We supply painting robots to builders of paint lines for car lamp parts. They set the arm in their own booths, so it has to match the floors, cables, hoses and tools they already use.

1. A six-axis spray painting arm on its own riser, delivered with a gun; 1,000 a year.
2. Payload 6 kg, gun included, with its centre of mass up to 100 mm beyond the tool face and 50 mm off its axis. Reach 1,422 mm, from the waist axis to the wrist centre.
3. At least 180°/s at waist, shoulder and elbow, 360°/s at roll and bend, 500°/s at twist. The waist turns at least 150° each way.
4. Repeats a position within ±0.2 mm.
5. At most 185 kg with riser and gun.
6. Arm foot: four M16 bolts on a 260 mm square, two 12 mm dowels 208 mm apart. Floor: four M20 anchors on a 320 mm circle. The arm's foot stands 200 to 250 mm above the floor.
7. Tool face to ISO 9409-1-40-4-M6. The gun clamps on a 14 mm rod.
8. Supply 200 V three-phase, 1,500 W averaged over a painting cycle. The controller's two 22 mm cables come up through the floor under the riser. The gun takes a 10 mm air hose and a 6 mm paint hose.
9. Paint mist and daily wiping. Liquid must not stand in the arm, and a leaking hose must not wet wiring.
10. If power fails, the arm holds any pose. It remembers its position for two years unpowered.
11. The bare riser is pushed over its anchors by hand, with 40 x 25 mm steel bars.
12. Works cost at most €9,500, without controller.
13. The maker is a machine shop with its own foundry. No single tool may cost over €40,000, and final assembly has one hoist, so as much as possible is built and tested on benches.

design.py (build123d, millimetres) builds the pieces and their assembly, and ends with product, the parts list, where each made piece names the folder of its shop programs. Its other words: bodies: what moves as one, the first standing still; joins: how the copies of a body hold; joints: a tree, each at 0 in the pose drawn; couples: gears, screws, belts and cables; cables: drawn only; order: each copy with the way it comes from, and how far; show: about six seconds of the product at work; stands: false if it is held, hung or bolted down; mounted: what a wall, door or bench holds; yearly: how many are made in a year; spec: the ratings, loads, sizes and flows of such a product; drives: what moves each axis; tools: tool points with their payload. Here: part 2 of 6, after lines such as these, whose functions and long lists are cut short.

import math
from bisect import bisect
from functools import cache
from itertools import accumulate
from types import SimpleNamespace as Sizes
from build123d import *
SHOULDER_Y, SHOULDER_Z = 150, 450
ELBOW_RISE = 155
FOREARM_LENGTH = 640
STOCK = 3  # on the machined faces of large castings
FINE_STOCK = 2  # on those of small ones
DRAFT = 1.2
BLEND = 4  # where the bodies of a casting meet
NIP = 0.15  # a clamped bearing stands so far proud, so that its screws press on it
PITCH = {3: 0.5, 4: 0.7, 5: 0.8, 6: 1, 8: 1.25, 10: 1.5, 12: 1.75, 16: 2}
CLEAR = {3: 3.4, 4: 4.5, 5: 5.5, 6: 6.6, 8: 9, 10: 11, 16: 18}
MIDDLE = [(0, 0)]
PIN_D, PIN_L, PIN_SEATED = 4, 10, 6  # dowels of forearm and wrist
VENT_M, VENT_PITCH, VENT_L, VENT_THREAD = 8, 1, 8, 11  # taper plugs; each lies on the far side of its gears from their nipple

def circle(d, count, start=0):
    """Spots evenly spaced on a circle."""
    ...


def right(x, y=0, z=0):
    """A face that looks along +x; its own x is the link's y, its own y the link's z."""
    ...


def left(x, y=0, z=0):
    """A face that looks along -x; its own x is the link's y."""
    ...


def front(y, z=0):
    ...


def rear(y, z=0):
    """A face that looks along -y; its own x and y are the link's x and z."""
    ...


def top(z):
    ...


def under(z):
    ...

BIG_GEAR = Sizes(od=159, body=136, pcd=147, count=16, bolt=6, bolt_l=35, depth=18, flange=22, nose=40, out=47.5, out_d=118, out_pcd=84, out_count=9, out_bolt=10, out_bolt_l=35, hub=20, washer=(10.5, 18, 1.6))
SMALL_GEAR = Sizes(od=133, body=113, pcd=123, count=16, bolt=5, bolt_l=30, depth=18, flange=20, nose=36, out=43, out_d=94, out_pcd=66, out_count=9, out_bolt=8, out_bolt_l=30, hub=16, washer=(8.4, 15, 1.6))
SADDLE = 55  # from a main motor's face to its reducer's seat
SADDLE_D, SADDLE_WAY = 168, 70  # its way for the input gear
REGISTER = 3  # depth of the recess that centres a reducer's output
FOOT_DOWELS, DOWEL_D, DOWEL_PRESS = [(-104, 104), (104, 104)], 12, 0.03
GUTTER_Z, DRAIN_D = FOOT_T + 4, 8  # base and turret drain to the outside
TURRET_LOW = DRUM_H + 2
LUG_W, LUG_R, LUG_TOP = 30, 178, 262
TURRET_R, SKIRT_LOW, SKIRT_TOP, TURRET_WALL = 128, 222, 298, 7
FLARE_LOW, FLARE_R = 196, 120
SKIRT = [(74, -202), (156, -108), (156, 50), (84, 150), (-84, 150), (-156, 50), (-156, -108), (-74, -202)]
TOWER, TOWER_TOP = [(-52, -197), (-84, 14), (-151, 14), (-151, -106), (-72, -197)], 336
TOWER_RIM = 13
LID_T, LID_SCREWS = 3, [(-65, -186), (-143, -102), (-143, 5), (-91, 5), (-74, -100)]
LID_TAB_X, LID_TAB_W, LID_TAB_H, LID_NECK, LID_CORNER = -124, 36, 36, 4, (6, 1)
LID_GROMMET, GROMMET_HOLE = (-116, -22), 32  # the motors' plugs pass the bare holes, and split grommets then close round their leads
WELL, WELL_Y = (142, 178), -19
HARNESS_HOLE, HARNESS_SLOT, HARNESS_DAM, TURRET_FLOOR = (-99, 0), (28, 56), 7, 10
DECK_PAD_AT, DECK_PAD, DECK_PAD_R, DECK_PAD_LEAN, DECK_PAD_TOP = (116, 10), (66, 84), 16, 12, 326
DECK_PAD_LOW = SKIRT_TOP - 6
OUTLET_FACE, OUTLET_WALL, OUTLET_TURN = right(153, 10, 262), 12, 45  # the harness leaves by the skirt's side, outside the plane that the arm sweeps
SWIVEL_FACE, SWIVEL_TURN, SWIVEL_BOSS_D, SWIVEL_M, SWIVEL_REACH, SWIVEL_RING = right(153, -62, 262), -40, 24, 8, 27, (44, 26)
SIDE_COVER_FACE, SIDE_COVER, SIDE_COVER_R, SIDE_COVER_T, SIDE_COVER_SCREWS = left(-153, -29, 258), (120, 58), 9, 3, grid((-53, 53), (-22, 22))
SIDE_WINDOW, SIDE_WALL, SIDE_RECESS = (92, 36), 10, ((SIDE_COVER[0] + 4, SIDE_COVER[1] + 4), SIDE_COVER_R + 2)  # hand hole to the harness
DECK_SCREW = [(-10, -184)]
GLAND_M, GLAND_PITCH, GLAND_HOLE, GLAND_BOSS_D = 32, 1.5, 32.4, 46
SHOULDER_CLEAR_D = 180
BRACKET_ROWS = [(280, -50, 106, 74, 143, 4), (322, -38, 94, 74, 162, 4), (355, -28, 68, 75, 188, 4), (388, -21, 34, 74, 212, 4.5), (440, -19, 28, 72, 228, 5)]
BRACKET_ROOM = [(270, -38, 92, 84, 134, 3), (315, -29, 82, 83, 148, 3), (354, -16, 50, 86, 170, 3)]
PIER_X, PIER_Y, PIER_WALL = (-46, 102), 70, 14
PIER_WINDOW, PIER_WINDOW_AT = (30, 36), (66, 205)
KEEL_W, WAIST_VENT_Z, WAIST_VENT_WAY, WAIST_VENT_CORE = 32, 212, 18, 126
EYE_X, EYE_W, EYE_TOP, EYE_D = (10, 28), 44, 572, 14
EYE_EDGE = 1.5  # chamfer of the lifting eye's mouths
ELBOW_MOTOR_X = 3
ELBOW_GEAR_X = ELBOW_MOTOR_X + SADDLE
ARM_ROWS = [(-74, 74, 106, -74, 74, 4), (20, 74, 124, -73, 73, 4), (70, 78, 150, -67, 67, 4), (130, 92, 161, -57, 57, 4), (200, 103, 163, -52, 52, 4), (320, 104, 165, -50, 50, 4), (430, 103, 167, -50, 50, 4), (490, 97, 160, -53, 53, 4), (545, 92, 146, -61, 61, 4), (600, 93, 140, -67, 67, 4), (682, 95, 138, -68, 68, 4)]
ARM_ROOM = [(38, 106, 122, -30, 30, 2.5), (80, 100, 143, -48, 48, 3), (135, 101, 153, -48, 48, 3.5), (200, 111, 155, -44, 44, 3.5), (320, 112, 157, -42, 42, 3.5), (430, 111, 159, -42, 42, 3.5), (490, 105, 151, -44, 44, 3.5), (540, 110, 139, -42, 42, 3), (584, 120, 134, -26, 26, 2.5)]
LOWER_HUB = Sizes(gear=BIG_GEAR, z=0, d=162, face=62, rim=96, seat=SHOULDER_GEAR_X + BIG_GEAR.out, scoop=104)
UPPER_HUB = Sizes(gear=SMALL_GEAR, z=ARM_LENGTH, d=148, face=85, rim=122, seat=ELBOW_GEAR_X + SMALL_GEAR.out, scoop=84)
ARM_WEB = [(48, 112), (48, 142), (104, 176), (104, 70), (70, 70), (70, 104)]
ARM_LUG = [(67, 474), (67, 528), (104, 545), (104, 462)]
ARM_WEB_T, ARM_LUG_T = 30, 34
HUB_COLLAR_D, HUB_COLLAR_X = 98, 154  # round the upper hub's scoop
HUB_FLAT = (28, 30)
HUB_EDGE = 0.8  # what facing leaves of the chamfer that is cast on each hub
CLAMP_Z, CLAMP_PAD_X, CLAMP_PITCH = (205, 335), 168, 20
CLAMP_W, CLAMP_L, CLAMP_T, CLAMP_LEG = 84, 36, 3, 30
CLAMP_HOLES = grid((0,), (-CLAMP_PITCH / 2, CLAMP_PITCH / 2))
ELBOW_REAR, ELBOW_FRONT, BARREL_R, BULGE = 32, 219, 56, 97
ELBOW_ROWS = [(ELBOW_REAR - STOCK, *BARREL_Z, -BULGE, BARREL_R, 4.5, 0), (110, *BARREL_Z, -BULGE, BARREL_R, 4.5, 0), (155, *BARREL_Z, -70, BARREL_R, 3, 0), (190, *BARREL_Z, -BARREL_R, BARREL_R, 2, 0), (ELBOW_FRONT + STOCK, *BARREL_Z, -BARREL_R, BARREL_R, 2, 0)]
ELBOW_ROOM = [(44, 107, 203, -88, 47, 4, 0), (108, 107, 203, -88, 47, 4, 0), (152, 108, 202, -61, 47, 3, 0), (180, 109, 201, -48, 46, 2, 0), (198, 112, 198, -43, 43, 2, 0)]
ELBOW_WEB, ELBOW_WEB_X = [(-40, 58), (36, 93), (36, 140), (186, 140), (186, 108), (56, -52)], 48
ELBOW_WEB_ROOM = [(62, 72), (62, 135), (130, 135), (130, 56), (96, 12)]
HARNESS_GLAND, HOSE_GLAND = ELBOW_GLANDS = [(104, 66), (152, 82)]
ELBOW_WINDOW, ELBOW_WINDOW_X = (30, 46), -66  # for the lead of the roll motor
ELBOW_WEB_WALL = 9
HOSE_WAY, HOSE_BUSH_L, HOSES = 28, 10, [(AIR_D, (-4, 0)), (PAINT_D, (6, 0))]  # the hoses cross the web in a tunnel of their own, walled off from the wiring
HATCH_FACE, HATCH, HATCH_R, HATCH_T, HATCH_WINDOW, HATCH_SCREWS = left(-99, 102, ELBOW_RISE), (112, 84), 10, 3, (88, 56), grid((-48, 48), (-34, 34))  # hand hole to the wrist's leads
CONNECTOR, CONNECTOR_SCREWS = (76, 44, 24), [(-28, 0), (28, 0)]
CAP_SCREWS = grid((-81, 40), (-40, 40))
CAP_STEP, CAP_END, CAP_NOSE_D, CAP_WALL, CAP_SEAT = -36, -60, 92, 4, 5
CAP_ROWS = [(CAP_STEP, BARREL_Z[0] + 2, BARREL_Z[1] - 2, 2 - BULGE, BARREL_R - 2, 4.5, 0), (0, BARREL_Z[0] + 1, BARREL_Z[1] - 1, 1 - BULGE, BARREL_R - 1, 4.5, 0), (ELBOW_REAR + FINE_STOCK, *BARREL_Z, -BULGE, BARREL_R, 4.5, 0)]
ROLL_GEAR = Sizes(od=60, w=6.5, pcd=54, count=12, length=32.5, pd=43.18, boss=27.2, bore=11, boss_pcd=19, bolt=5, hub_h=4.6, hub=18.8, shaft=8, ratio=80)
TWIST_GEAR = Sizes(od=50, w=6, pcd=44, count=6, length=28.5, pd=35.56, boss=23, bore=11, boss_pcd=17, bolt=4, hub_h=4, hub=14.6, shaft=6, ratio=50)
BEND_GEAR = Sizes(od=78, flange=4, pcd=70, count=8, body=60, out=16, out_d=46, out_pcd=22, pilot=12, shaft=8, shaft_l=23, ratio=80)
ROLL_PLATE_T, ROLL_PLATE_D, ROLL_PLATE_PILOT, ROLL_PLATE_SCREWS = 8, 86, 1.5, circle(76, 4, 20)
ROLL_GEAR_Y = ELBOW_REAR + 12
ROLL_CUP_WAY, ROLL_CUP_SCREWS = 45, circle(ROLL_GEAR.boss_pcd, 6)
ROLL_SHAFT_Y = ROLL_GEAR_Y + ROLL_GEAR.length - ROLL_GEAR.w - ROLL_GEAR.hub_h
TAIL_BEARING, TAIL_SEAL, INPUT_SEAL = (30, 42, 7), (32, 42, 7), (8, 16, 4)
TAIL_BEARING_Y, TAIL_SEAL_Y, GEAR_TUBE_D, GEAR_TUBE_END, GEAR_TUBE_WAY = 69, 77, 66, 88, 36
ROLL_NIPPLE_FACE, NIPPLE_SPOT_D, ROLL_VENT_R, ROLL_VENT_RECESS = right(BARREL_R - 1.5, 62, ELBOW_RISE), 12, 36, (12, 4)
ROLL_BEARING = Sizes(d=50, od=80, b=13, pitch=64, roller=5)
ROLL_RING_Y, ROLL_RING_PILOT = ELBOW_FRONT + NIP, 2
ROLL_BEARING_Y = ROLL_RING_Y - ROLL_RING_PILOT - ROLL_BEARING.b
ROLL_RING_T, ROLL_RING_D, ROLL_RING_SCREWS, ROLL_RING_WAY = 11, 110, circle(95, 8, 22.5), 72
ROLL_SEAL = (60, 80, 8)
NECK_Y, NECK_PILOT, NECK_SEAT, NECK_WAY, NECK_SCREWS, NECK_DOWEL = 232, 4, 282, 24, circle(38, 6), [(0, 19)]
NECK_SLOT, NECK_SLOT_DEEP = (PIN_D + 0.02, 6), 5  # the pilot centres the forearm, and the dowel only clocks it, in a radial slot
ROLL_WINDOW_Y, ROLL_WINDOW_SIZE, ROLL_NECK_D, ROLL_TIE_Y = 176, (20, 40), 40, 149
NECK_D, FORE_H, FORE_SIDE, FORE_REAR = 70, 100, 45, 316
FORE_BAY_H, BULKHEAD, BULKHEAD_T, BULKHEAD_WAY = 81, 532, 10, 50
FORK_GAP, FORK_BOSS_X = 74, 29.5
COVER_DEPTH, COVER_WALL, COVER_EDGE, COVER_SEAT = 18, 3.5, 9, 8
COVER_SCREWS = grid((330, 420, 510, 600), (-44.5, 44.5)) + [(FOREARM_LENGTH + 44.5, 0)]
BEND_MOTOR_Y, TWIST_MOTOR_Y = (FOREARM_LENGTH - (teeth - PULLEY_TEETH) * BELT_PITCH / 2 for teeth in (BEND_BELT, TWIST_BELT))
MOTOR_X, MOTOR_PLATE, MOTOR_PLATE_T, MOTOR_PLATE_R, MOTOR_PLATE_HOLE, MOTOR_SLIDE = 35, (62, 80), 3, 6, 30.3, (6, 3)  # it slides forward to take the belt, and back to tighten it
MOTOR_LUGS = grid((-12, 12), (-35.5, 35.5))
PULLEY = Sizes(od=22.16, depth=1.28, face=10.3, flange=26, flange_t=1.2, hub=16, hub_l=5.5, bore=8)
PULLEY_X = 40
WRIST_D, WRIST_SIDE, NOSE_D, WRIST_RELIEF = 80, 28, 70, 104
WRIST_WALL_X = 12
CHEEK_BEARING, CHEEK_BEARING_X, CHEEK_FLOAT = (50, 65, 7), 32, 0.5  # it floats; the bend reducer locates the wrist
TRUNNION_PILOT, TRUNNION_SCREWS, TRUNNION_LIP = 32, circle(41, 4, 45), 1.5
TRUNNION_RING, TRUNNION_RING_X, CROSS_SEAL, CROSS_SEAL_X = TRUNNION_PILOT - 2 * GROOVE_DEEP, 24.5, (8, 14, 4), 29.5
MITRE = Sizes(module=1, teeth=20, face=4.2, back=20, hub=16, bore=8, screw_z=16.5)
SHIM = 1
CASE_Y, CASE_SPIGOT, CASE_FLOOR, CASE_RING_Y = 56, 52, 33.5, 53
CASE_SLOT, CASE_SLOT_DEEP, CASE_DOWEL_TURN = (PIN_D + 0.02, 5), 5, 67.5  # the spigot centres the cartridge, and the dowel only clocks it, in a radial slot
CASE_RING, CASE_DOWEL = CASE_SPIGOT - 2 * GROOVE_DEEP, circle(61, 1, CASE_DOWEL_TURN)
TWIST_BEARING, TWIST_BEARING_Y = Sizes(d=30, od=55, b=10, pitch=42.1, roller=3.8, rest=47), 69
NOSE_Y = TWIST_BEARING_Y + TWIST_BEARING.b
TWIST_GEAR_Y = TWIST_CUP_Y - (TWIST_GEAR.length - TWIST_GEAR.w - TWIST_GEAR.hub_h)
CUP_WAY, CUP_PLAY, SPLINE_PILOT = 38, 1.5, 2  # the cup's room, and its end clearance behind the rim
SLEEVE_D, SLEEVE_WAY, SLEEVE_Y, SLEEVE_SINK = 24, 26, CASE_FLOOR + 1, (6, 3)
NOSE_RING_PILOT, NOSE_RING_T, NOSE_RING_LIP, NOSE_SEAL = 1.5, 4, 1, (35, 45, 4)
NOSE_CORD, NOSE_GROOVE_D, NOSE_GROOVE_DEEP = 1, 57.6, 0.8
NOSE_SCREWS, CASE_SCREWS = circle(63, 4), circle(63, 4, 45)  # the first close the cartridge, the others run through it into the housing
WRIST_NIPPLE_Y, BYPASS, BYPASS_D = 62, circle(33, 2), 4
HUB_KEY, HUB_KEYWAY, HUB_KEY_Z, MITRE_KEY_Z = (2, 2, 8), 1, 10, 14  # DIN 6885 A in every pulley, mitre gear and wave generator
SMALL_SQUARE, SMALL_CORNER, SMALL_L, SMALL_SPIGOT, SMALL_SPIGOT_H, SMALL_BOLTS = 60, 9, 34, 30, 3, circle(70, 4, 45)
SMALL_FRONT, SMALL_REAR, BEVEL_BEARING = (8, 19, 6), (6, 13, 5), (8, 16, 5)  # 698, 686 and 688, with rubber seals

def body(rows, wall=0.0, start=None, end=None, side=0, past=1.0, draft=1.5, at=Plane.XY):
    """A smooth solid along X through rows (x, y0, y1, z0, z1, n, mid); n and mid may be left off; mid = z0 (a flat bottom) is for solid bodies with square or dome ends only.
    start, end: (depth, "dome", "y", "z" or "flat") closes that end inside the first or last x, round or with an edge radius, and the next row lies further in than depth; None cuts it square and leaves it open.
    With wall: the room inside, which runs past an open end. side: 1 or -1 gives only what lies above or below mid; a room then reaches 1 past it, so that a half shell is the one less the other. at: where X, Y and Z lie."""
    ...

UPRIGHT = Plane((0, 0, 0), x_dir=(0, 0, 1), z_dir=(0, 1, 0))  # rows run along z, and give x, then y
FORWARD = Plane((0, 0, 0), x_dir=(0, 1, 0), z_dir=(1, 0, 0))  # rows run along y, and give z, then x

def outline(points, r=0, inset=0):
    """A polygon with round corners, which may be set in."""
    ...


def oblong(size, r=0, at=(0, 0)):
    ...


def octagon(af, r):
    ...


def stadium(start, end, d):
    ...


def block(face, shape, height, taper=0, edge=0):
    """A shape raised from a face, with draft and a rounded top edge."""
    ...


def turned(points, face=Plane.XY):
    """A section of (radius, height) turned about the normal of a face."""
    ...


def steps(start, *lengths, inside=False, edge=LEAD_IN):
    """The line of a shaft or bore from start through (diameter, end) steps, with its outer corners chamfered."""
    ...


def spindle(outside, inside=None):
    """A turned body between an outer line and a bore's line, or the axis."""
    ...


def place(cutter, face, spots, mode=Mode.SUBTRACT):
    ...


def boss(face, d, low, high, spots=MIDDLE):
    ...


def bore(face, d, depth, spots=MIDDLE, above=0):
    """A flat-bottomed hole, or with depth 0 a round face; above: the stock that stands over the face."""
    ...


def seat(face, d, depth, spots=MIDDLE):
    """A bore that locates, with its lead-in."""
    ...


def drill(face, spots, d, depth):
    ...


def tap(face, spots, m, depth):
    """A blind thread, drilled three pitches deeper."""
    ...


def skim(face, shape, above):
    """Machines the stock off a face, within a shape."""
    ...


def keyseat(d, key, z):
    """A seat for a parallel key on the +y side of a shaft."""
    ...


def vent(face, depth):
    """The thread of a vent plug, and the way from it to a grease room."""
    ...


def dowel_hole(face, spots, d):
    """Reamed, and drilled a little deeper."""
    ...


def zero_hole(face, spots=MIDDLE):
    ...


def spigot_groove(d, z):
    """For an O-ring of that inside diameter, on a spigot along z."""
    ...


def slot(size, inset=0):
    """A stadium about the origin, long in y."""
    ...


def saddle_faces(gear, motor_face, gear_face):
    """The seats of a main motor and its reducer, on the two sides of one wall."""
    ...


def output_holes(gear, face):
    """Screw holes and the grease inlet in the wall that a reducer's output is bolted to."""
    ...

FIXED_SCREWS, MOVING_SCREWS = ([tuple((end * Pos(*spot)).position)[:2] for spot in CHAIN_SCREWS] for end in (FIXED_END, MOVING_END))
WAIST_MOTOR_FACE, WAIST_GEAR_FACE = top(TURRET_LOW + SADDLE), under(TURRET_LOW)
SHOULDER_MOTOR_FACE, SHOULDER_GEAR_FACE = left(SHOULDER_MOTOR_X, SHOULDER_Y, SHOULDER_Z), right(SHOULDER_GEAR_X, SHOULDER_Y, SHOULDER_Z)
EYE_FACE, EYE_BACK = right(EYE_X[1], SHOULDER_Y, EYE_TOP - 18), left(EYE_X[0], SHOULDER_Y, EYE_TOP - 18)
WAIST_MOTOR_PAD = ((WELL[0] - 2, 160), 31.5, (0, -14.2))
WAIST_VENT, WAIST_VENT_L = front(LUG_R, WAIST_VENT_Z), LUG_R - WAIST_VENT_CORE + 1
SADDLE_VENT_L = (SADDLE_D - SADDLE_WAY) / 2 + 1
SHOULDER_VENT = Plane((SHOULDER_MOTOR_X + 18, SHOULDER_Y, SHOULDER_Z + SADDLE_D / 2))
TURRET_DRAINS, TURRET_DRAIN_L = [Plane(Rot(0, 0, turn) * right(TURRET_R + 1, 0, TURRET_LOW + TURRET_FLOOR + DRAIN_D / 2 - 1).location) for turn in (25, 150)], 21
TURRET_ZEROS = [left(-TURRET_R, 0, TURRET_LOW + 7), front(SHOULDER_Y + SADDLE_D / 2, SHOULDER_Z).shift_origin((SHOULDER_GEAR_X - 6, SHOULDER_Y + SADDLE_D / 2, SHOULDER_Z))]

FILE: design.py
def turret_room(inset):
    """The skirt's shape set in by so much: its flare, and its upright part."""
    with BuildPart() as room:
        loft([octagon(2 * FLARE_R - inset, 80).moved(Pos(0, 0, FLARE_LOW + inset) * Rot(0, 0, -90)), outline(SKIRT, 26 - inset, inset).moved(Pos(0, 0, SKIRT_LOW + inset))], ruled=True)
        add(block(top(SKIRT_LOW + inset), outline(SKIRT, 26 - inset, inset), SKIRT_TOP - SKIRT_LOW - 2 * inset, DRAFT, 5))
    return room.part


def deck_pad_room(wall):
    """The pad on the deck is hollow, so that it freezes with the deck"""
    low, plan = SKIRT_TOP - TURRET_WALL - 1, [side - 2 * wall for side in DECK_PAD]
    return block(top(low), oblong(plan, DECK_PAD_R - wall, DECK_PAD_AT), DECK_PAD_TOP - wall - low, DECK_PAD_LEAN, 2)


def stop_lug():
    """It stands out under the skirt's front, and runs up it as a gusset."""
    with BuildPart() as lug:
        add(block(under(SKIRT_LOW), oblong((LUG_W + 2, LUG_R - FLARE_R + 4), 4, (0, 2 - (LUG_R + FLARE_R) / 2)), SKIRT_LOW - TURRET_LOW + STOCK, DRAFT))
        add(block(top(SKIRT_LOW), oblong((LUG_W + 2, LUG_R - FLARE_R + 4), 4, (0, (LUG_R + FLARE_R) / 2 - 2)), LUG_TOP - SKIRT_LOW, DRAFT))
        skim(right(-LUG_W), outline([(LUG_R, SKIRT_LOW + 6), (LUG_R + 1, LUG_TOP + 1), (SHOULDER_Y - 4, LUG_TOP + 1)]), 2 * LUG_W)
    return lug.part


def pier():
    """A rear and two side walls under those of the bracket, and a keel from the saddle to the stop's lug."""
    (x0, x1), deep = PIER_X, SHOULDER_Y - PIER_Y + 20
    with BuildPart() as walls:
        with BuildSketch(top(TURRET_LOW)):
            add(oblong((x1 - x0, deep), 16, ((x0 + x1) / 2, PIER_Y + deep / 2)))
            add(oblong((x1 - x0 - 2 * PIER_WALL, deep), 16, ((x0 + x1) / 2, PIER_Y + PIER_WALL + deep / 2)), mode=Mode.SUBTRACT)
        extrude(amount=SKIRT_TOP - TURRET_LOW)
        add(block(top(TURRET_LOW), oblong((KEEL_W, deep - PIER_WALL), at=(0, PIER_Y + deep / 2)), SADDLE, 0, 5))
        skim(rear(PIER_Y + PIER_WALL + 6), oblong(PIER_WINDOW, 12, PIER_WINDOW_AT), PIER_WALL + 8)
    return walls.part


@cache
def cast_turret():
    low, saddle_top = TURRET_LOW - STOCK, TURRET_LOW + SADDLE + STOCK
    with BuildPart() as turret:
        add(turret_room(0))
        add(turned([(0, low), (TURRET_R - 1, low), (TURRET_R, SKIRT_LOW - 8), (0, SKIRT_LOW - 8)]))
        add(stop_lug())
        add(block(top(SKIRT_TOP - 6), outline(TOWER, 9), TOWER_TOP + STOCK - SKIRT_TOP + 6, DRAFT))
        fillet(turret.edges(Select.NEW).filter_by_position(Axis.Z, SKIRT_TOP - 0.01, SKIRT_TOP + 0.01), BLEND)
        add(block(top(DECK_PAD_LOW), oblong(DECK_PAD, DECK_PAD_R, DECK_PAD_AT), DECK_PAD_TOP - DECK_PAD_LOW, DECK_PAD_LEAN, 3))
        fillet(turret.edges(Select.NEW), BLEND - 1)
        add(body(BRACKET_ROWS, draft=0, at=UPRIGHT))
        boss(SHOULDER_GEAR_FACE, SADDLE_D, -SADDLE - STOCK, STOCK)
        add(block(top(SHOULDER_Z + SADDLE_D / 2 - 8), oblong((EYE_X[1] - EYE_X[0], EYE_W), 3, (sum(EYE_X) / 2, SHOULDER_Y)), EYE_TOP - SHOULDER_Z - SADDLE_D / 2 + 8, DRAFT, 2))
        fillet(turret.edges(Select.NEW), BLEND)
        with BuildPart(mode=Mode.SUBTRACT):
            add(turret_room(TURRET_WALL))
            add(turned([(SADDLE_D / 2 - 1, TURRET_LOW + TURRET_FLOOR), (FLARE_R - 5, TURRET_LOW + TURRET_FLOOR, 5), (FLARE_R - 4, SKIRT_LOW), (SADDLE_D / 2 - 1, SKIRT_LOW)]))
            add(pier(), mode=Mode.SUBTRACT)
            bore(OUTLET_FACE, GLAND_BOSS_D, OUTLET_WALL)
            bore(SWIVEL_FACE, SWIVEL_BOSS_D, OUTLET_WALL)
            skim(SIDE_COVER_FACE.offset(-SIDE_WALL), oblong((SIDE_COVER[0] + 6, SKIRT_TOP - SKIRT_LOW)), SIDE_WALL)
        add(body(BRACKET_ROOM, end=(10, "flat"), draft=0, at=UPRIGHT), mode=Mode.SUBTRACT)
        add(turned([(0, TURRET_LOW), (SADDLE_D / 2 + 1, TURRET_LOW), (SADDLE_D / 2, saddle_top), (0, saddle_top)]))
        skim(top(SKIRT_TOP - 15), oblong(WELL, 25, (0, WELL_Y)), 20)
        skim(top(SKIRT_TOP - 15), outline(TOWER, 6, TOWER_RIM), 70)
        add(deck_pad_room(TURRET_WALL), mode=Mode.SUBTRACT)
        bore(WAIST_MOTOR_FACE, SADDLE_WAY, SADDLE + STOCK, above=STOCK)
        bore(front(WAIST_VENT_CORE, WAIST_VENT_Z), WAIST_VENT_WAY, WAIST_VENT_CORE)
        bore(WAIST_GEAR_FACE, BIG_GEAR.body - 2 * STOCK, BIG_GEAR.depth + 1 - STOCK, above=STOCK)
        bore(SHOULDER_MOTOR_FACE, SADDLE_WAY, SADDLE + STOCK, above=STOCK)
        bore(SHOULDER_GEAR_FACE, BIG_GEAR.body - 2 * STOCK, BIG_GEAR.depth + 1 - STOCK, above=STOCK)
    return turret.part


def make_turret():
    with BuildPart() as turret:
        add(cast_turret())
        bore(WAIST_GEAR_FACE, 2 * LUG_R + 6, 0, above=STOCK)
        skim(WAIST_MOTOR_FACE, oblong(*WAIST_MOTOR_PAD), STOCK)
        saddle_faces(BIG_GEAR, WAIST_MOTOR_FACE, WAIST_GEAR_FACE)
        place(block(top(0), slot(HARNESS_SLOT), TURRET_FLOOR + HARNESS_DAM + 1), top(TURRET_LOW), [HARNESS_HOLE])
        bore(top(TURRET_LOW + TURRET_FLOOR), 5, TURRET_FLOOR, MOVING_SCREWS)
        bore(SHOULDER_MOTOR_FACE, SADDLE_D + 4, 0, above=12)
        bore(SHOULDER_GEAR_FACE, SHOULDER_CLEAR_D, 0, above=45)
        saddle_faces(BIG_GEAR, SHOULDER_MOTOR_FACE, SHOULDER_GEAR_FACE)
        bore(EYE_FACE, EYE_D, EYE_X[1] - EYE_X[0])
        for face in (EYE_FACE, EYE_BACK):
            add(turned([(0, 0), (EYE_D / 2 + EYE_EDGE, 0), (0, -EYE_D / 2 - EYE_EDGE)], face), mode=Mode.SUBTRACT)
        skim(top(TOWER_TOP), outline(TOWER), STOCK)
        tap(top(TOWER_TOP), LID_SCREWS, 5, 10)
        bore(OUTLET_FACE, GLAND_BOSS_D, 0, above=STOCK)
        bore(OUTLET_FACE, GLAND_M, OUTLET_WALL)
        bore(SWIVEL_FACE, SWIVEL_BOSS_D, 0, above=STOCK)
        bore(SWIVEL_FACE, SWIVEL_M, OUTLET_WALL)
        skim(SIDE_COVER_FACE, oblong(*SIDE_RECESS), STOCK)
        skim(SIDE_COVER_FACE.offset(-SIDE_WALL), oblong(SIDE_WINDOW, 12), SIDE_WALL)
        bore(SIDE_COVER_FACE, 5, SIDE_WALL, SIDE_COVER_SCREWS)
        bore(top(SKIRT_TOP), 6, TURRET_WALL, DECK_SCREW)
        vent(WAIST_VENT, WAIST_VENT_L)
        vent(SHOULDER_VENT, SADDLE_VENT_L)
        for face in TURRET_DRAINS:
            drill(face, MIDDLE, DRAIN_D, TURRET_DRAIN_L)
        for face in TURRET_ZEROS:
            zero_hole(face)
    return turret.part


LID_EDGE = max(y for _, y in TOWER) - LID_CORNER[1]


def make_harness_lid():
    """The shoulder motor's leads lie over its tab."""
    with BuildPart() as lid:
        extrude(outline(TOWER, *LID_CORNER), amount=LID_T)
        with BuildSketch(right(LID_TAB_X - LID_TAB_W / 2)) as tab:
            with BuildLine():
                FilletPolyline((LID_EDGE, LID_T / 2), (LID_EDGE + LID_NECK + 1.5 * LID_T, LID_T / 2), (LID_EDGE + LID_NECK + 1.5 * LID_T, LID_TAB_H), radius=1.5 * LID_T)
                offset(amount=LID_T / 2, kind=Kind.INTERSECTION)
            make_face()
        extrude(amount=LID_TAB_W)
        skim(top(LID_TAB_H), oblong((400, 400)), 10)
        bore(top(LID_T), CLEAR[5], LID_T, LID_SCREWS)
        bore(top(LID_T), GROMMET_HOLE, LID_T, [LID_GROMMET])
    return lid.part


def make_side_cover():
    with BuildPart() as cover:
        extrude(oblong(SIDE_COVER, SIDE_COVER_R), amount=SIDE_COVER_T)
        bore(top(SIDE_COVER_T), CLEAR[5], SIDE_COVER_T, SIDE_COVER_SCREWS)
    return cover.part


# Lower arm

CLAMP_SCREWS = [(0, z + dz) for z in CLAMP_Z for _, dz in CLAMP_HOLES]
ARM_ZEROS = [(side(sign * (hub.d / 2 + 0.5), hub.z), [(hub.face + 8, 0)]) for side, sign, hub in ((front, 1, LOWER_HUB), (rear, -1, UPPER_HUB))]


def arm_rib(points, thickness):
    """A lug on the arm's inner side, with draft to both sides of the parting."""
    with BuildPart() as rib:
        add(block(rear(0), outline(points, 5), thickness / 2, 3))
        mirror(about=Plane.XZ)
    return rib.part


@cache
def cast_lower_arm():
    with BuildPart() as arm:
        add(body(ARM_ROWS, start=(74, "y"), end=(68, "y"), at=UPRIGHT))
        for hub in (LOWER_HUB, UPPER_HUB):
            add(turned([(0, hub.face - STOCK), (hub.d / 2 - STOCK - HUB_EDGE, hub.face - STOCK), (hub.d / 2, hub.face + HUB_EDGE), (hub.d / 2, hub.rim, 6), (hub.d / 2 - 22, hub.rim + 8), (0, hub.rim + 10)], right(0, 0, hub.z)))
            for side in (front, rear):  # flats for the risers and the vises
                add(block(side(0, hub.z), oblong(HUB_FLAT, 3, (hub.face + HUB_FLAT[0] / 2 + 1, 0)), 8, 3).moved(Pos(side(0).z_dir * (hub.d / 2 - 7.5))))
        add(turned([(0, UPPER_HUB.rim), (HUB_COLLAR_D / 2, UPPER_HUB.rim), (HUB_COLLAR_D / 2, HUB_COLLAR_X, 4), (0, HUB_COLLAR_X + 8)], right(0, 0, UPPER_HUB.z)))
        add(arm_rib(ARM_WEB, ARM_WEB_T))
        add(arm_rib(ARM_LUG, ARM_LUG_T))
        for z in CLAMP_Z:
            add(block(right(CLAMP_PAD_X - 9, 0, z), oblong((22, CLAMP_PITCH + 22), 10.9), 9 + STOCK, 3))
        add(body(ARM_ROOM, draft=0, at=UPRIGHT), mode=Mode.SUBTRACT)
        for hub in (LOWER_HUB, UPPER_HUB):
            bore(right(hub.seat + hub.gear.hub + STOCK, 0, hub.z), hub.scoop - 2 * STOCK, 0, above=70)
            bore(left(hub.seat - REGISTER - STOCK, 0, hub.z), hub.gear.body + 4 - 2 * STOCK, 0, above=hub.seat - hub.face - REGISTER)
    return arm.part


def make_lower_arm():
    with BuildPart() as arm:
        add(cast_lower_arm())
        for hub in (LOWER_HUB, UPPER_HUB):
            bore(left(hub.face, 0, hub.z), hub.d + 4, 0, above=STOCK)
            bore(left(hub.face, 0, hub.z), hub.gear.body + 4, hub.seat - hub.face - REGISTER)
            seat(left(hub.seat - REGISTER, 0, hub.z), hub.gear.out_d, REGISTER)
            bore(right(hub.seat + hub.gear.hub, 0, hub.z), hub.scoop, 0, above=60)
            output_holes(hub.gear, left(hub.seat, 0, hub.z))
        for z in CLAMP_Z:
            skim(right(CLAMP_PAD_X, 0, z), oblong((24, CLAMP_PITCH + 24)), STOCK)
        bore(right(CLAMP_PAD_X), 5, 16, CLAMP_SCREWS)
        for face, spots in ARM_ZEROS:
            zero_hole(face, spots)
    return arm.part


def make_conduit_clamp():
    """Keeps both conduits on the arm, and lets them slide; their glands hold them lengthwise."""
    with BuildPart() as clamp:
        with BuildSketch(rear(CLAMP_L / 2)):
            with Locations((0, CLAMP_LEG)):
                RectangleRounded(CLAMP_W, 2 * CLAMP_LEG, 2 * CLAMP_T)
                RectangleRounded(CLAMP_W - 2 * CLAMP_T, 2 * (CLAMP_LEG - CLAMP_T), CLAMP_T, mode=Mode.SUBTRACT)
        extrude(amount=CLAMP_L)
        split(bisect_by=top(CLAMP_LEG), keep=Keep.BOTTOM)
        bore(top(CLAMP_T), CLEAR[5], CLAMP_T, CLAMP_HOLES)
    return clamp.part


# Elbow housing

ELBOW_MOTOR_FACE, ELBOW_GEAR_FACE = left(ELBOW_MOTOR_X), right(ELBOW_GEAR_X)
ELBOW_REAR_FACE, ELBOW_FRONT_FACE = rear(ELBOW_REAR, ELBOW_RISE), front(ELBOW_FRONT, ELBOW_RISE)
ROLL_GEAR_FACE, ROLL_GEAR_SCREWS = rear(ROLL_GEAR_Y, ELBOW_RISE), circle(ROLL_GEAR.pcd, ROLL_GEAR.count)
ELBOW_REAR_SKIM = ((BULGE + BARREL_R + 4, 2 * BARREL_R + 4), 0, ((BARREL_R - BULGE) / 2, 0))
LEAD_FACE, HOSE_FACE, GLAND_THREAD = left(0, *HARNESS_GLAND), left(0, *HOSE_GLAND), 14
HATCH_PAD_L = 54
ELBOW_VENT = rear(-SADDLE_D / 2 + 0.5).shift_origin((ELBOW_MOTOR_X + 23, -SADDLE_D / 2 + 0.5, 0))
ELBOW_ZERO = rear(-SADDLE_D / 2 + 1), [(ELBOW_GEAR_X - 6, 0)]
TAIL_FACE, TAIL_SEAT_L = rear(TAIL_BEARING_Y - 1, ELBOW_RISE), TAIL_SEAL_Y + TAIL_SEAL[2] - TAIL_BEARING_Y + 1
ROLL_NIPPLE_L, ROLL_VENT_SPOT = ROLL_NIPPLE_FACE.origin.X - ROLL_CUP_WAY / 2 + 1, [(0, ROLL_VENT_R - 3)]


@cache
def cast_elbow():
    with BuildPart() as elbow:
        add(body(ELBOW_ROWS, at=FORWARD))
        add(block(right(0), outline(ELBOW_WEB, 12), ELBOW_WEB_X, 2, 6))
        add(turned([(0, -0.5), (SADDLE_D / 2, -0.5), (SADDLE_D / 2 - 1.5, ELBOW_GEAR_X + STOCK), (0, ELBOW_GEAR_X + STOCK)], right(0)))
        for (y, z), low in ((HARNESS_GLAND, 30), (HOSE_GLAND, 0)):
            add(turned([(0, low), (GLAND_BOSS_D / 2 + 2, low), (GLAND_BOSS_D / 2, ELBOW_GEAR_X + STOCK), (0, ELBOW_GEAR_X + STOCK)], right(0, y, z)))
        add(block(HATCH_FACE.offset(-HATCH_PAD_L), oblong((HATCH[0] + 4, HATCH[1] + 4), HATCH_R + 2), HATCH_PAD_L + STOCK, 2))
        add(body(ELBOW_ROOM, draft=0, at=FORWARD), mode=Mode.SUBTRACT)
        add(block(right(ELBOW_WEB_WALL), outline(ELBOW_WEB_ROOM, 10), ELBOW_WEB_X - 2 * ELBOW_WEB_WALL + 1, 2, 4), mode=Mode.SUBTRACT)
        skim(HATCH_FACE.offset(-HATCH_PAD_L), oblong(HATCH_WINDOW, 12), HATCH_PAD_L + STOCK)
        boss(ROLL_GEAR_FACE, GEAR_TUBE_D, ROLL_GEAR_Y - GEAR_TUBE_END, 2)
        add(block(ROLL_NIPPLE_FACE.offset(-3), stadium(ROLL_GEAR_Y - ROLL_NIPPLE_FACE.origin.Y, 0, NIPPLE_SPOT_D + 4), GEAR_TUBE_D / 2 - BARREL_R + 1))
        bore(ELBOW_REAR_FACE, GEAR_TUBE_WAY - 2 * STOCK, GEAR_TUBE_END - ELBOW_REAR, above=STOCK)
        skim(ELBOW_REAR_FACE.offset(-16), oblong(ELBOW_WINDOW, 12, (ELBOW_WINDOW_X, 0)), 16 + STOCK)
        bore(ELBOW_FRONT_FACE, ROLL_RING_WAY, 24, above=STOCK)
        bore(ELBOW_MOTOR_FACE, SADDLE_WAY, SADDLE + STOCK, above=STOCK + 2)
        bore(ELBOW_GEAR_FACE, SMALL_GEAR.body - 2 * STOCK, SMALL_GEAR.depth + 1 - STOCK, above=STOCK)
    return elbow.part

def make_elbow():
    with BuildPart() as elbow:
        add(cast_elbow())
        bore(ELBOW_MOTOR_FACE, SADDLE_D + 4, 0, above=STOCK + 2)
        bore(ELBOW_GEAR_FACE, SADDLE_D + 4, 0, above=STOCK)
        saddle_faces(SMALL_GEAR, ELBOW_MOTOR_FACE, ELBOW_GEAR_FACE)
        bore(ELBOW_GEAR_FACE, GLAND_BOSS_D + 4, 0, ELBOW_GLANDS, above=STOCK)
        bore(ELBOW_GEAR_FACE, GLAND_M, 26, [HARNESS_GLAND])
        bore(ELBOW_GEAR_FACE, GLAND_M, GLAND_THREAD, [HOSE_GLAND])
        bore(ELBOW_GEAR_FACE, GLAND_M - GLAND_PITCH, GLAND_THREAD + 3 * GLAND_PITCH, [HOSE_GLAND])
        bore(ELBOW_GEAR_FACE, HOSE_WAY, ELBOW_GEAR_X, [HOSE_GLAND])
        bore(LEAD_FACE, GROMMET_HOLE, ELBOW_WEB_WALL + 1)
        skim(HATCH_FACE, oblong((HATCH[0] + 4, HATCH[1] + 4)), STOCK)
        tap(HATCH_FACE, HATCH_SCREWS, 4, 9)
        skim(ELBOW_REAR_FACE, oblong(*ELBOW_REAR_SKIM), STOCK)
        seat(ELBOW_REAR_FACE, ROLL_GEAR.od, ROLL_GEAR_Y - ELBOW_REAR)
        bore(ROLL_GEAR_FACE, ROLL_CUP_WAY, TAIL_FACE.origin.Y - ROLL_GEAR_Y)
        seat(TAIL_FACE, TAIL_BEARING[1], TAIL_SEAT_L)
        bore(ROLL_GEAR_FACE, GEAR_TUBE_WAY, GEAR_TUBE_END - ROLL_GEAR_Y)
        bore(ELBOW_REAR_FACE, *ROLL_VENT_RECESS, ROLL_VENT_SPOT)
        bore(ROLL_NIPPLE_FACE, NIPPLE_SPOT_D, 0, above=STOCK)
        bore(ROLL_NIPPLE_FACE, 6, 8)
        bore(ROLL_NIPPLE_FACE, 6 - PITCH[6], ROLL_NIPPLE_L)
        tap(ROLL_GEAR_FACE, ROLL_GEAR_SCREWS, 3, 7)
        tap(ELBOW_REAR_FACE, ROLL_PLATE_SCREWS, 4, 8)
        tap(ELBOW_REAR_FACE, CAP_SCREWS, 5, 9)
        bore(ELBOW_FRONT_FACE, 2 * BARREL_R + 4, 0, above=STOCK)
        seat(ELBOW_FRONT_FACE, ROLL_BEARING.od, ELBOW_FRONT - ROLL_BEARING_Y)
        tap(ELBOW_FRONT_FACE, ROLL_RING_SCREWS, 4, 10)
        vent(ELBOW_VENT, SADDLE_VENT_L)
        zero_hole(*ELBOW_ZERO)
    return elbow.part


def make_elbow_hatch():
    """It carries the harness's connector, which comes out with it to be plugged."""
    with BuildPart() as hatch:
        extrude(oblong(HATCH, HATCH_R), amount=HATCH_T)
        bore(top(HATCH_T), CLEAR[4], HATCH_T, HATCH_SCREWS + CONNECTOR_SCREWS)
    return hatch.part


CAP_FACE, CAP_BACK = front(ELBOW_REAR, ELBOW_RISE), rear(CAP_STEP, ELBOW_RISE)
CAP_SINK_D, CAP_FLUTE = 10, 16


def corner_flutes(width, length):
    """They run down the cover's corners to its screws."""
    flute = block(under(0), stadium(0, 30, width), length, 1.5)
    return [flute.moved(CAP_BACK.location * Pos(x, y) * Rot(0, 0, math.copysign(45 if x > 0 else 135, y))) for x, y in CAP_SCREWS]


@cache
def cast_elbow_cover():
    mouth, nose = ELBOW_REAR + FINE_STOCK, CAP_STEP - CAP_END
    with BuildPart() as cover:
        add(body(CAP_ROWS, start=(9, "flat"), at=FORWARD))
        add(turned([(0, -CAP_WALL), (CAP_NOSE_D / 2 + 1, -CAP_WALL), (CAP_NOSE_D / 2 - 1, nose, 6), (0, nose)], CAP_BACK))
        with BuildPart(mode=Mode.SUBTRACT):
            add(body(CAP_ROWS, CAP_WALL, start=(9, "flat"), at=FORWARD))
            add(turned([(0, -CAP_WALL - 2), (CAP_NOSE_D / 2 - CAP_WALL + 1, -CAP_WALL - 2), (CAP_NOSE_D / 2 - CAP_WALL - 1, nose - CAP_WALL, 3), (0, nose - CAP_WALL)], CAP_BACK))
            add(corner_flutes(CAP_FLUTE + 2 * CAP_WALL + 1, mouth - CAP_STEP), mode=Mode.SUBTRACT)
        add(corner_flutes(CAP_FLUTE, ELBOW_REAR - CAP_SEAT - 1.5 - CAP_STEP), mode=Mode.SUBTRACT)
    return cover.part


def make_elbow_cover():
    with BuildPart() as cover:
        add(cast_elbow_cover())
        skim(CAP_FACE, oblong(*ELBOW_REAR_SKIM), FINE_STOCK)
        bore(CAP_FACE, CLEAR[5], CAP_SEAT, CAP_SCREWS)
        bore(ELBOW_REAR_FACE.offset(CAP_SEAT), CAP_SINK_D, 0, CAP_SCREWS, above=2)
    return cover.part


# Forearm

NECK_FACE = rear(NECK_Y)
BEND_FACE, CHEEK_FACE = right(MOTOR_X, FOREARM_LENGTH), left(-FORE_SIDE, FOREARM_LENGTH)
BEND_SCREWS, BEND_POCKET = circle(BEND_GEAR.pcd, BEND_GEAR.count, 22.5), BEND_GEAR.od + 1
FORE_MOTORS = ((right, 1, BEND_MOTOR_Y), (left, -1, TWIST_MOTOR_Y))
BAY = ((BULKHEAD - NECK_SEAT - FINE_STOCK, FORE_BAY_H), 22, ((BULKHEAD + NECK_SEAT + FINE_STOCK) / 2, 0))
NECK_SPOT, NECK_RELIEF = ((24, 56), 6.5, (NECK_SEAT + 12, 0)), ((30, 52), 6, (NECK_SEAT + FINE_STOCK + 14.5, 0))
MOTOR_SEAT = ((MOTOR_PLATE[0] + sum(MOTOR_SLIDE) + 2, MOTOR_PLATE[1] + 4), 5.5, ((MOTOR_SLIDE[0] - MOTOR_SLIDE[1]) / 2, 0))
MOTOR_SLOT = (-MOTOR_SLIDE[0], MOTOR_SLIDE[1], CLEAR[4])
FORE_ZEROS = [(top(NECK_D / 2 - 0.5), [(0, NECK_Y + 8)]), (top(FORE_H / 2 - 0.5), [(FORE_SIDE - 5, FOREARM_LENGTH)])]
FORE_SKIM = ((FOREARM_LENGTH - FORE_REAR + FORE_H + 4, FORE_H + 4), 0, ((FOREARM_LENGTH + FORE_REAR) / 2, 0))


def fork_gap():
    """The room between the cheeks, which thicken round the bend axis."""
    with BuildPart() as gap:
        extrude(oblong((FORK_GAP, 200), 12, (0, BULKHEAD + BULKHEAD_T + 100)), amount=FORE_H, both=True)
        for face in (right(0, FOREARM_LENGTH), left(0, FOREARM_LENGTH)):
            add(turned([(0, FORK_BOSS_X), (FORE_H / 2 - 3, FORK_BOSS_X), (FORE_H / 2 - 2, FORK_GAP), (0, FORK_GAP)], face), mode=Mode.SUBTRACT)
    return gap.part


@cache
def cast_forearm():
    half = FORE_SIDE + FINE_STOCK
    with BuildPart() as fore:
        add(block(right(0), stadium(FORE_REAR, FOREARM_LENGTH, FORE_H), half, DRAFT))
        mirror(about=Plane.YZ)
        add(turned([(0, FINE_STOCK), (NECK_D / 2 - 1, FINE_STOCK), (NECK_D / 2, -26, 30), (NECK_D / 2 + 8, NECK_Y - FORE_REAR + 16), (0, NECK_Y - FORE_REAR + 16)], NECK_FACE))
        fillet(fore.edges(Select.NEW), BLEND + 2)
        for face in (left(half), right(-half)):
            add(block(face, oblong(*BAY), half, DRAFT), mode=Mode.SUBTRACT)
            add(block(face, oblong(*NECK_RELIEF), half, DRAFT), mode=Mode.SUBTRACT)
        for side, _, y in FORE_MOTORS:
            for dy, dz in MOTOR_LUGS:
                add(block(side(0, y), oblong((14, 14), 4), MOTOR_X + FINE_STOCK, DRAFT).moved(Pos(0, dy, dz + math.copysign(2, dz))))
        add(fork_gap(), mode=Mode.SUBTRACT)
        add(turned([(0, FINE_STOCK), (NECK_WAY / 2 - 1.5, FINE_STOCK), (NECK_WAY / 2 - 3, NECK_Y - NECK_SEAT + 4, 3), (0, NECK_Y - NECK_SEAT + 4)], NECK_FACE), mode=Mode.SUBTRACT)
        bore(right(half, FOREARM_LENGTH), CHEEK_BEARING[1] - 12, 2 * half)
    return fore.part


def make_forearm():
    with BuildPart() as fore:
        add(cast_forearm())
        for side, sign, y in FORE_MOTORS:
            skim(side(sign * FORE_SIDE), oblong(*FORE_SKIM), FINE_STOCK)
            tap(side(sign * FORE_SIDE), COVER_SCREWS, 4, 8)
            skim(side(sign * MOTOR_X, y), oblong(*MOTOR_SEAT), FORE_SIDE - MOTOR_X)
            tap(side(sign * MOTOR_X, y), MOTOR_LUGS, 4, 9)
        skim(right(-FORE_SIDE), oblong(*NECK_SPOT), 2 * FORE_SIDE)
        bore(BEND_FACE, BEND_POCKET, 0, above=FORE_SIDE - MOTOR_X)
        seat(BEND_FACE, BEND_GEAR.body, 8)
        bore(BEND_FACE, 3, 8, BEND_SCREWS)
        seat(CHEEK_FACE, CHEEK_BEARING[1], FORE_SIDE - CHEEK_BEARING_X + CHEEK_FLOAT)
        bore(CHEEK_FACE, CHEEK_BEARING[1] - 5, FORE_SIDE - FORK_BOSS_X + 1)
        bore(front(BULKHEAD + BULKHEAD_T), BULKHEAD_WAY, BULKHEAD_T + 2)
        bore(NECK_FACE, NECK_D + 4, 0, above=FINE_STOCK)
        seat(NECK_FACE, ROLL_BEARING.d, NECK_PILOT)
        bore(NECK_FACE, NECK_WAY, NECK_SEAT - NECK_Y)
        bore(NECK_FACE, CLEAR[6], NECK_SEAT - NECK_Y, NECK_SCREWS)
        place(block(top(0), slot(NECK_SLOT), NECK_SLOT_DEEP), NECK_FACE.offset(-NECK_PILOT - NECK_SLOT_DEEP), NECK_DOWEL)
        for face, spots in FORE_ZEROS:
            zero_hole(face, spots)
    return fore.part


COVER_SINK_D = 10


@cache
def cast_fork_cover():
    """z = 0 is its joint face, x runs along the forearm."""
    with BuildPart() as cover:
        add(block(top(-FINE_STOCK), stadium(FORE_REAR, FOREARM_LENGTH, FORE_H - 2), COVER_DEPTH + FINE_STOCK, 2, COVER_EDGE))
        with BuildPart(mode=Mode.SUBTRACT):
            add(block(top(-FINE_STOCK), stadium(FORE_REAR, FOREARM_LENGTH, FORE_H - 2 - 3 * COVER_WALL), COVER_DEPTH + FINE_STOCK - COVER_WALL, 3, COVER_EDGE - COVER_WALL))
            place(Solid.make_cone(5.5, 6.5, COVER_DEPTH + FINE_STOCK, top(-FINE_STOCK)), Plane.XY, COVER_SCREWS)
    return cover.part


def make_fork_cover():
    with BuildPart() as cover:
        add(cast_fork_cover())
        skim(under(0), oblong(*FORE_SKIM), FINE_STOCK)
        bore(top(COVER_SEAT), COVER_SINK_D, 0, COVER_SCREWS, above=COVER_DEPTH)
        bore(top(COVER_SEAT), CLEAR[4], COVER_SEAT, COVER_SCREWS)
    return cover.part


def make_motor_plate():
    """Its slots let the motor slide to tighten the belt."""
    with BuildPart() as plate:
        extrude(oblong(MOTOR_PLATE, MOTOR_PLATE_R), amount=MOTOR_PLATE_T)
        bore(top(MOTOR_PLATE_T), MOTOR_PLATE_HOLE, MOTOR_PLATE_T)
        bore(top(MOTOR_PLATE_T), CLEAR[4], MOTOR_PLATE_T, SMALL_BOLTS)
        place(block(Plane.XY, stadium(*MOTOR_SLOT), MOTOR_PLATE_T), Plane.XY, MOTOR_LUGS)
    return plate.part


# Wrist housing

WRIST_RIGHT, WRIST_LEFT, CASE_FACE = right(WRIST_SIDE), left(-WRIST_SIDE), front(CASE_Y)
BEND_OUT_X = MOTOR_X - BEND_GEAR.out
BEND_OUT_SCREWS, BEND_SINK = circle(BEND_GEAR.out_pcd, 6, 30), (7.5, 4)
BEND_DOWELS = circle(38, 2, 90)
WRIST_VENT, WRIST_VENT_L = under(-WRIST_D / 2), (WRIST_D - TRUNNION_PILOT) / 2 + 1
WRIST_ZERO = top(WRIST_D / 2 - 0.5), [(WRIST_SIDE - 5, 0)]
SLEEVE_WAY_L, WRIST_CORE_Y, CASE_THREAD = CASE_FLOOR - 8, 19, 7.5


@cache
def cast_wrist():
    half, floor, end = WRIST_SIDE + FINE_STOCK, CASE_FLOOR + FINE_STOCK, CASE_Y + FINE_STOCK
    with BuildPart() as wrist:
        add(turned([(0, -half), (WRIST_D / 2 - 1, -half), (WRIST_D / 2, 0), (WRIST_D / 2 - 1, half), (0, half)], right(0)))
        add(turned([(0, 0), (WRIST_SIDE - 1, 0), (WRIST_SIDE + 1, 30), (NOSE_D / 2, 46, 6), (NOSE_D / 2, end), (0, end)], front(0)))
        add(turned([(0, end), (CASE_SPIGOT / 2 - FINE_STOCK, end), (CASE_SPIGOT / 2 - 3, floor, 3), (SLEEVE_WAY / 2 - FINE_STOCK, floor, 2), (SLEEVE_WAY / 2 - 3, WRIST_CORE_Y, 3), (0, WRIST_CORE_Y)], front(0)), mode=Mode.SUBTRACT)
        add(turned([(0, -half), (TRUNNION_PILOT / 2 - FINE_STOCK, -half), (TRUNNION_PILOT / 2 - 4, WRIST_WALL_X - FINE_STOCK, 3), (0, WRIST_WALL_X - FINE_STOCK)], right(0)), mode=Mode.SUBTRACT)
        add(turned([(0, half), (BEND_GEAR.body / 2 - 1, half), (BEND_GEAR.body / 2 - 2, BEND_OUT_X + FINE_STOCK, 2), (0, BEND_OUT_X + FINE_STOCK)], right(0)), mode=Mode.SUBTRACT)
    return wrist.part


def make_wrist():
    with BuildPart() as wrist:
        add(cast_wrist())
        for face in (WRIST_RIGHT, WRIST_LEFT):
            bore(face, WRIST_RELIEF, 0, above=8)
        bore(WRIST_RIGHT, BEND_GEAR.body + 2, WRIST_SIDE - BEND_OUT_X)
        seat(right(BEND_OUT_X), BEND_GEAR.pilot, BEND_OUT_X - WRIST_WALL_X)
        bore(right(BEND_OUT_X), CLEAR[4], BEND_OUT_X - WRIST_WALL_X, BEND_OUT_SCREWS)
        seat(WRIST_LEFT, TRUNNION_PILOT, WRIST_SIDE + WRIST_WALL_X)
        bore(left(WRIST_WALL_X), *BEND_SINK, BEND_OUT_SCREWS)
        tap(WRIST_LEFT, TRUNNION_SCREWS, 3, 9)
        bore(CASE_FACE, NOSE_D + 4, 0, above=STOCK)
        seat(CASE_FACE, CASE_SPIGOT, CASE_Y - CASE_FLOOR)
        bore(front(CASE_FLOOR), SLEEVE_WAY, SLEEVE_WAY_L)
        tap(CASE_FACE, CASE_SCREWS, 3, CASE_THREAD)
        dowel_hole(CASE_FACE, CASE_DOWEL, PIN_D - DOWEL_PRESS)
        dowel_hole(right(BEND_OUT_X), BEND_DOWELS, PIN_D - DOWEL_PRESS)
        vent(WRIST_VENT, WRIST_VENT_L)
        zero_hole(*WRIST_ZERO)
    return wrist.part


# Turned pieces of the forearm and wrist. Their lines run along z.

TAIL_SEAT = TAIL_BEARING[0] + 0.02
ROLL_SHAFT = steps(ROLL_SHAFT_Y - 2.5, (ROLL_GEAR.bore - 0.02, ROLL_SHAFT_Y), (ROLL_GEAR.boss, ROLL_SHAFT_Y + 2), (TAIL_SEAT, TAIL_BEARING_Y + TAIL_BEARING[2]), (TAIL_SEAL[0], 132), (ROLL_NECK_D, ROLL_BEARING_Y - 6), (56, ROLL_BEARING_Y),
                   (ROLL_BEARING.d, NECK_Y + NECK_PILOT - NIP))
ROLL_SHAFT_FRONT, ROLL_SHAFT_REAR, ROLL_SHAFT_DEEP = top(NECK_Y + NECK_PILOT - NIP), under(ROLL_SHAFT_Y), 84
ROLL_WINDOW, ROLL_WINDOW_DEEP = left(-ROLL_NECK_D / 2, 0, ROLL_WINDOW_Y), 14
SHAFT_DOWEL = [(x, -y) for x, y in NECK_DOWEL]


def make_roll_shaft():
    """The forearm's leads wind round its neck, and enter its bore by the window."""
    with BuildPart() as shaft:
        add(spindle(ROLL_SHAFT))
        drill(ROLL_SHAFT_FRONT, MIDDLE, NECK_WAY, ROLL_SHAFT_DEEP)
        tap(ROLL_SHAFT_FRONT, NECK_SCREWS, 6, 16)
        tap(ROLL_SHAFT_REAR, ROLL_CUP_SCREWS, ROLL_GEAR.bolt, 10)
        dowel_hole(ROLL_SHAFT_FRONT, SHAFT_DOWEL, PIN_D - DOWEL_PRESS)
        skim(ROLL_WINDOW.offset(-ROLL_WINDOW_DEEP), slot(ROLL_WINDOW_SIZE), ROLL_WINDOW_DEEP)
    return shaft.part


ROLL_SLEEVE_L = NECK_Y - ROLL_BEARING_Y - ROLL_BEARING.b
ROLL_SLEEVE = steps(0, (ROLL_SEAL[0], ROLL_SLEEVE_L)), steps(0, (ROLL_BEARING.d + 0.04, ROLL_SLEEVE_L), inside=True)


def make_roll_sleeve():
    """Clamps the bearing's inner ring, and is the seal's track."""
    with BuildPart() as sleeve:
        add(spindle(*ROLL_SLEEVE))
    return sleeve.part


ROLL_RING = (steps(-ROLL_RING_PILOT, (ROLL_BEARING.od - 0.04, 0), (ROLL_RING_D, ROLL_RING_T), edge=1),
             steps(-ROLL_RING_PILOT, (ROLL_RING_WAY, ROLL_RING_T - ROLL_SEAL[2]), (ROLL_SEAL[1], ROLL_RING_T), inside=True))
ROLL_RING_SINK, ROLL_RING_ZERO = (8, 4.5), rear(-ROLL_RING_D / 2, ROLL_RING_T / 2)


def make_roll_ring():
    with BuildPart() as ring:
        add(spindle(*ROLL_RING))
        bore(top(ROLL_RING_T), CLEAR[4], ROLL_RING_T, ROLL_RING_SCREWS)
        bore(top(ROLL_RING_T), *ROLL_RING_SINK, ROLL_RING_SCREWS)
        zero_hole(ROLL_RING_ZERO)
    return ring.part


ROLL_PLATE = (steps(0, (ROLL_PLATE_D, ROLL_PLATE_T), (ROLL_GEAR.od - 0.04, ROLL_PLATE_T + ROLL_PLATE_PILOT)),
              steps(0, (SMALL_SPIGOT, SMALL_SPIGOT_H + 0.2), (13, ROLL_PLATE_T + 0.2 - INPUT_SEAL[2]), (INPUT_SEAL[1], ROLL_PLATE_T + 0.2), (24, ROLL_PLATE_T + ROLL_PLATE_PILOT), inside=True, edge=0.3))
ROLL_VENT = under(0).shift_origin((0, -ROLL_VENT_R, 0))
COUNTERSUNK_D, COUNTERSINK_D = 8.96, 9.2  # head of ISO 10642 M4, and its seat


def make_roll_motor_plate():
    with BuildPart() as plate:
        add(spindle(*ROLL_PLATE))
        bore(under(0), CLEAR[4], ROLL_PLATE_T, ROLL_PLATE_SCREWS)
        bore(ROLL_VENT, VENT_M, ROLL_PLATE_T)
        with Locations(top(ROLL_PLATE_T)), Locations(*SMALL_BOLTS):
            CounterSinkHole(CLEAR[4] / 2, COUNTERSINK_D / 2, counter_sink_angle=90)
    return plate.part


MITRE_SEAT = MITRE.back + SHIM
TRUNNION_END = PULLEY_X - SHIM
TRUNNION = (steps(MITRE_SEAT, (TRUNNION_PILOT - 0.03, WRIST_SIDE), (CHEEK_BEARING[0], TRUNNION_END), (CHEEK_BEARING[0] + 4, TRUNNION_END + TRUNNION_LIP)),
            steps(MITRE_SEAT, (BEVEL_BEARING[1], MITRE_SEAT + BEVEL_BEARING[2]), (13, CROSS_SEAL_X), (CROSS_SEAL[1], TRUNNION_END - BEVEL_BEARING[2]), (BEVEL_BEARING[1], TRUNNION_END), (19, TRUNNION_END + TRUNNION_LIP), inside=True, edge=0.3))


def make_trunnion():
    """Carries the wrist in the left cheek, and the cross shaft inside it."""
    with BuildPart() as trunnion:
        add(spindle(*TRUNNION))
        spigot_groove(TRUNNION_RING, TRUNNION_RING_X)
        bore(top(TRUNNION_END + TRUNNION_LIP), CLEAR[3], TRUNNION_END + TRUNNION_LIP - WRIST_SIDE, TRUNNION_SCREWS)
    return trunnion.part


PULLEY_L = PULLEY.hub_l + 2 * PULLEY.flange_t + PULLEY.face
CROSS_SHAFT = steps(8, (8, TRUNNION_END), (10.5, PULLEY_X), (8, PULLEY_X + PULLEY_L - 0.2), edge=0.3)
SLEEVE_TOP = TWIST_GEAR_Y - TWIST_GEAR.w
SLEEVE_FLOOR, TWIST_HUB_Y = SLEEVE_TOP - CUP_PLAY, SLEEVE_TOP + 0.3
TWIST_HUB_END = TWIST_HUB_Y + TWIST_GEAR.w + TWIST_GEAR.hub_h  # the wave generator's hub lies inside the cup
TWIST_SHAFT = steps(8, (8, SLEEVE_FLOOR), (10.5, TWIST_HUB_Y), (TWIST_GEAR.shaft, TWIST_HUB_END), edge=0.3)
# keyseats: the shaft's diameter, and the key's middle
CROSS_KEYS = [(MITRE.bore, MITRE_KEY_Z), (PULLEY.bore, PULLEY_X + HUB_KEY_Z)]
TWIST_KEYS = [(MITRE.bore, MITRE_KEY_Z), (TWIST_GEAR.shaft, (TWIST_HUB_Y + TWIST_HUB_END) / 2)]
DRIVE_KEY = (PULLEY.bore, PULLEY_X - MOTOR_X + HUB_KEY_Z)


def make_cross_shaft():
    with BuildPart() as shaft:
        add(spindle(CROSS_SHAFT))
        for d, z in CROSS_KEYS:
            keyseat(d, HUB_KEY, z)
    return shaft.part


def make_twist_shaft():
    with BuildPart() as shaft:
        add(spindle(TWIST_SHAFT))
        for d, z in TWIST_KEYS:
            keyseat(d, HUB_KEY, z)
    return shaft.part


TWIST_SCREWS, TWIST_BOSS_SCREWS = circle(TWIST_GEAR.pcd, TWIST_GEAR.count, 30), circle(TWIST_GEAR.boss_pcd, 6)
TWIST_SLEEVE = (steps(MITRE_SEAT, (SLEEVE_D, SLEEVE_Y), (CASE_SPIGOT - 0.1, SLEEVE_TOP + SPLINE_PILOT), edge=0.3),
                steps(MITRE_SEAT, (BEVEL_BEARING[1], MITRE_SEAT + BEVEL_BEARING[2]), (13, SLEEVE_FLOOR - BEVEL_BEARING[2]), (BEVEL_BEARING[1], SLEEVE_FLOOR), (CUP_WAY, SLEEVE_TOP),
                      (TWIST_GEAR.od, SLEEVE_TOP + SPLINE_PILOT), inside=True, edge=0.3))


def make_twist_sleeve():
    """Carries the twist shaft, and is centred on the circular spline."""
    with BuildPart() as sleeve:
        add(spindle(*TWIST_SLEEVE))
        bore(under(SLEEVE_Y), CLEAR[3], SLEEVE_TOP - SLEEVE_Y, TWIST_SCREWS)
        bore(under(SLEEVE_Y), *SLEEVE_SINK, TWIST_SCREWS)
        bore(under(SLEEVE_Y), BYPASS_D, SLEEVE_FLOOR - SLEEVE_Y, BYPASS)
    return sleeve.part


NOSE_RING_Y = NOSE_Y + NOSE_RING_PILOT
CASE_END, NOSE_END = NOSE_RING_Y - NIP, NOSE_RING_Y + NOSE_RING_T
TWIST_CASE = (steps(TWIST_GEAR_Y - SPLINE_PILOT, (CASE_SPIGOT - 0.04, CASE_Y), (NOSE_D, CASE_END), edge=0.3),
              steps(TWIST_GEAR_Y - SPLINE_PILOT, (TWIST_GEAR.od, TWIST_GEAR_Y), (CUP_WAY, TWIST_BEARING_Y - 3), (TWIST_BEARING.rest, TWIST_BEARING_Y), (TWIST_BEARING.od, NOSE_RING_Y - NOSE_GROOVE_DEEP),
                    (NOSE_GROOVE_D, CASE_END), inside=True, edge=0.3))
WRIST_NIPPLE_FACE, WRIST_NIPPLE_L, NIPPLE_THREAD = rear(-NOSE_D / 2, WRIST_NIPPLE_Y), (NOSE_D - CUP_WAY) / 2, 8
CASE_ZERO, CASE_SLOT_FACE = right(NOSE_D / 2, 0, WRIST_NIPPLE_Y + 2), under(CASE_Y).rotated((0, 0, CASE_DOWEL_TURN - 90)).shift_origin((*CASE_DOWEL[0], CASE_Y))
SPLINE_THREAD, NOSE_THREAD = 8.5, 7
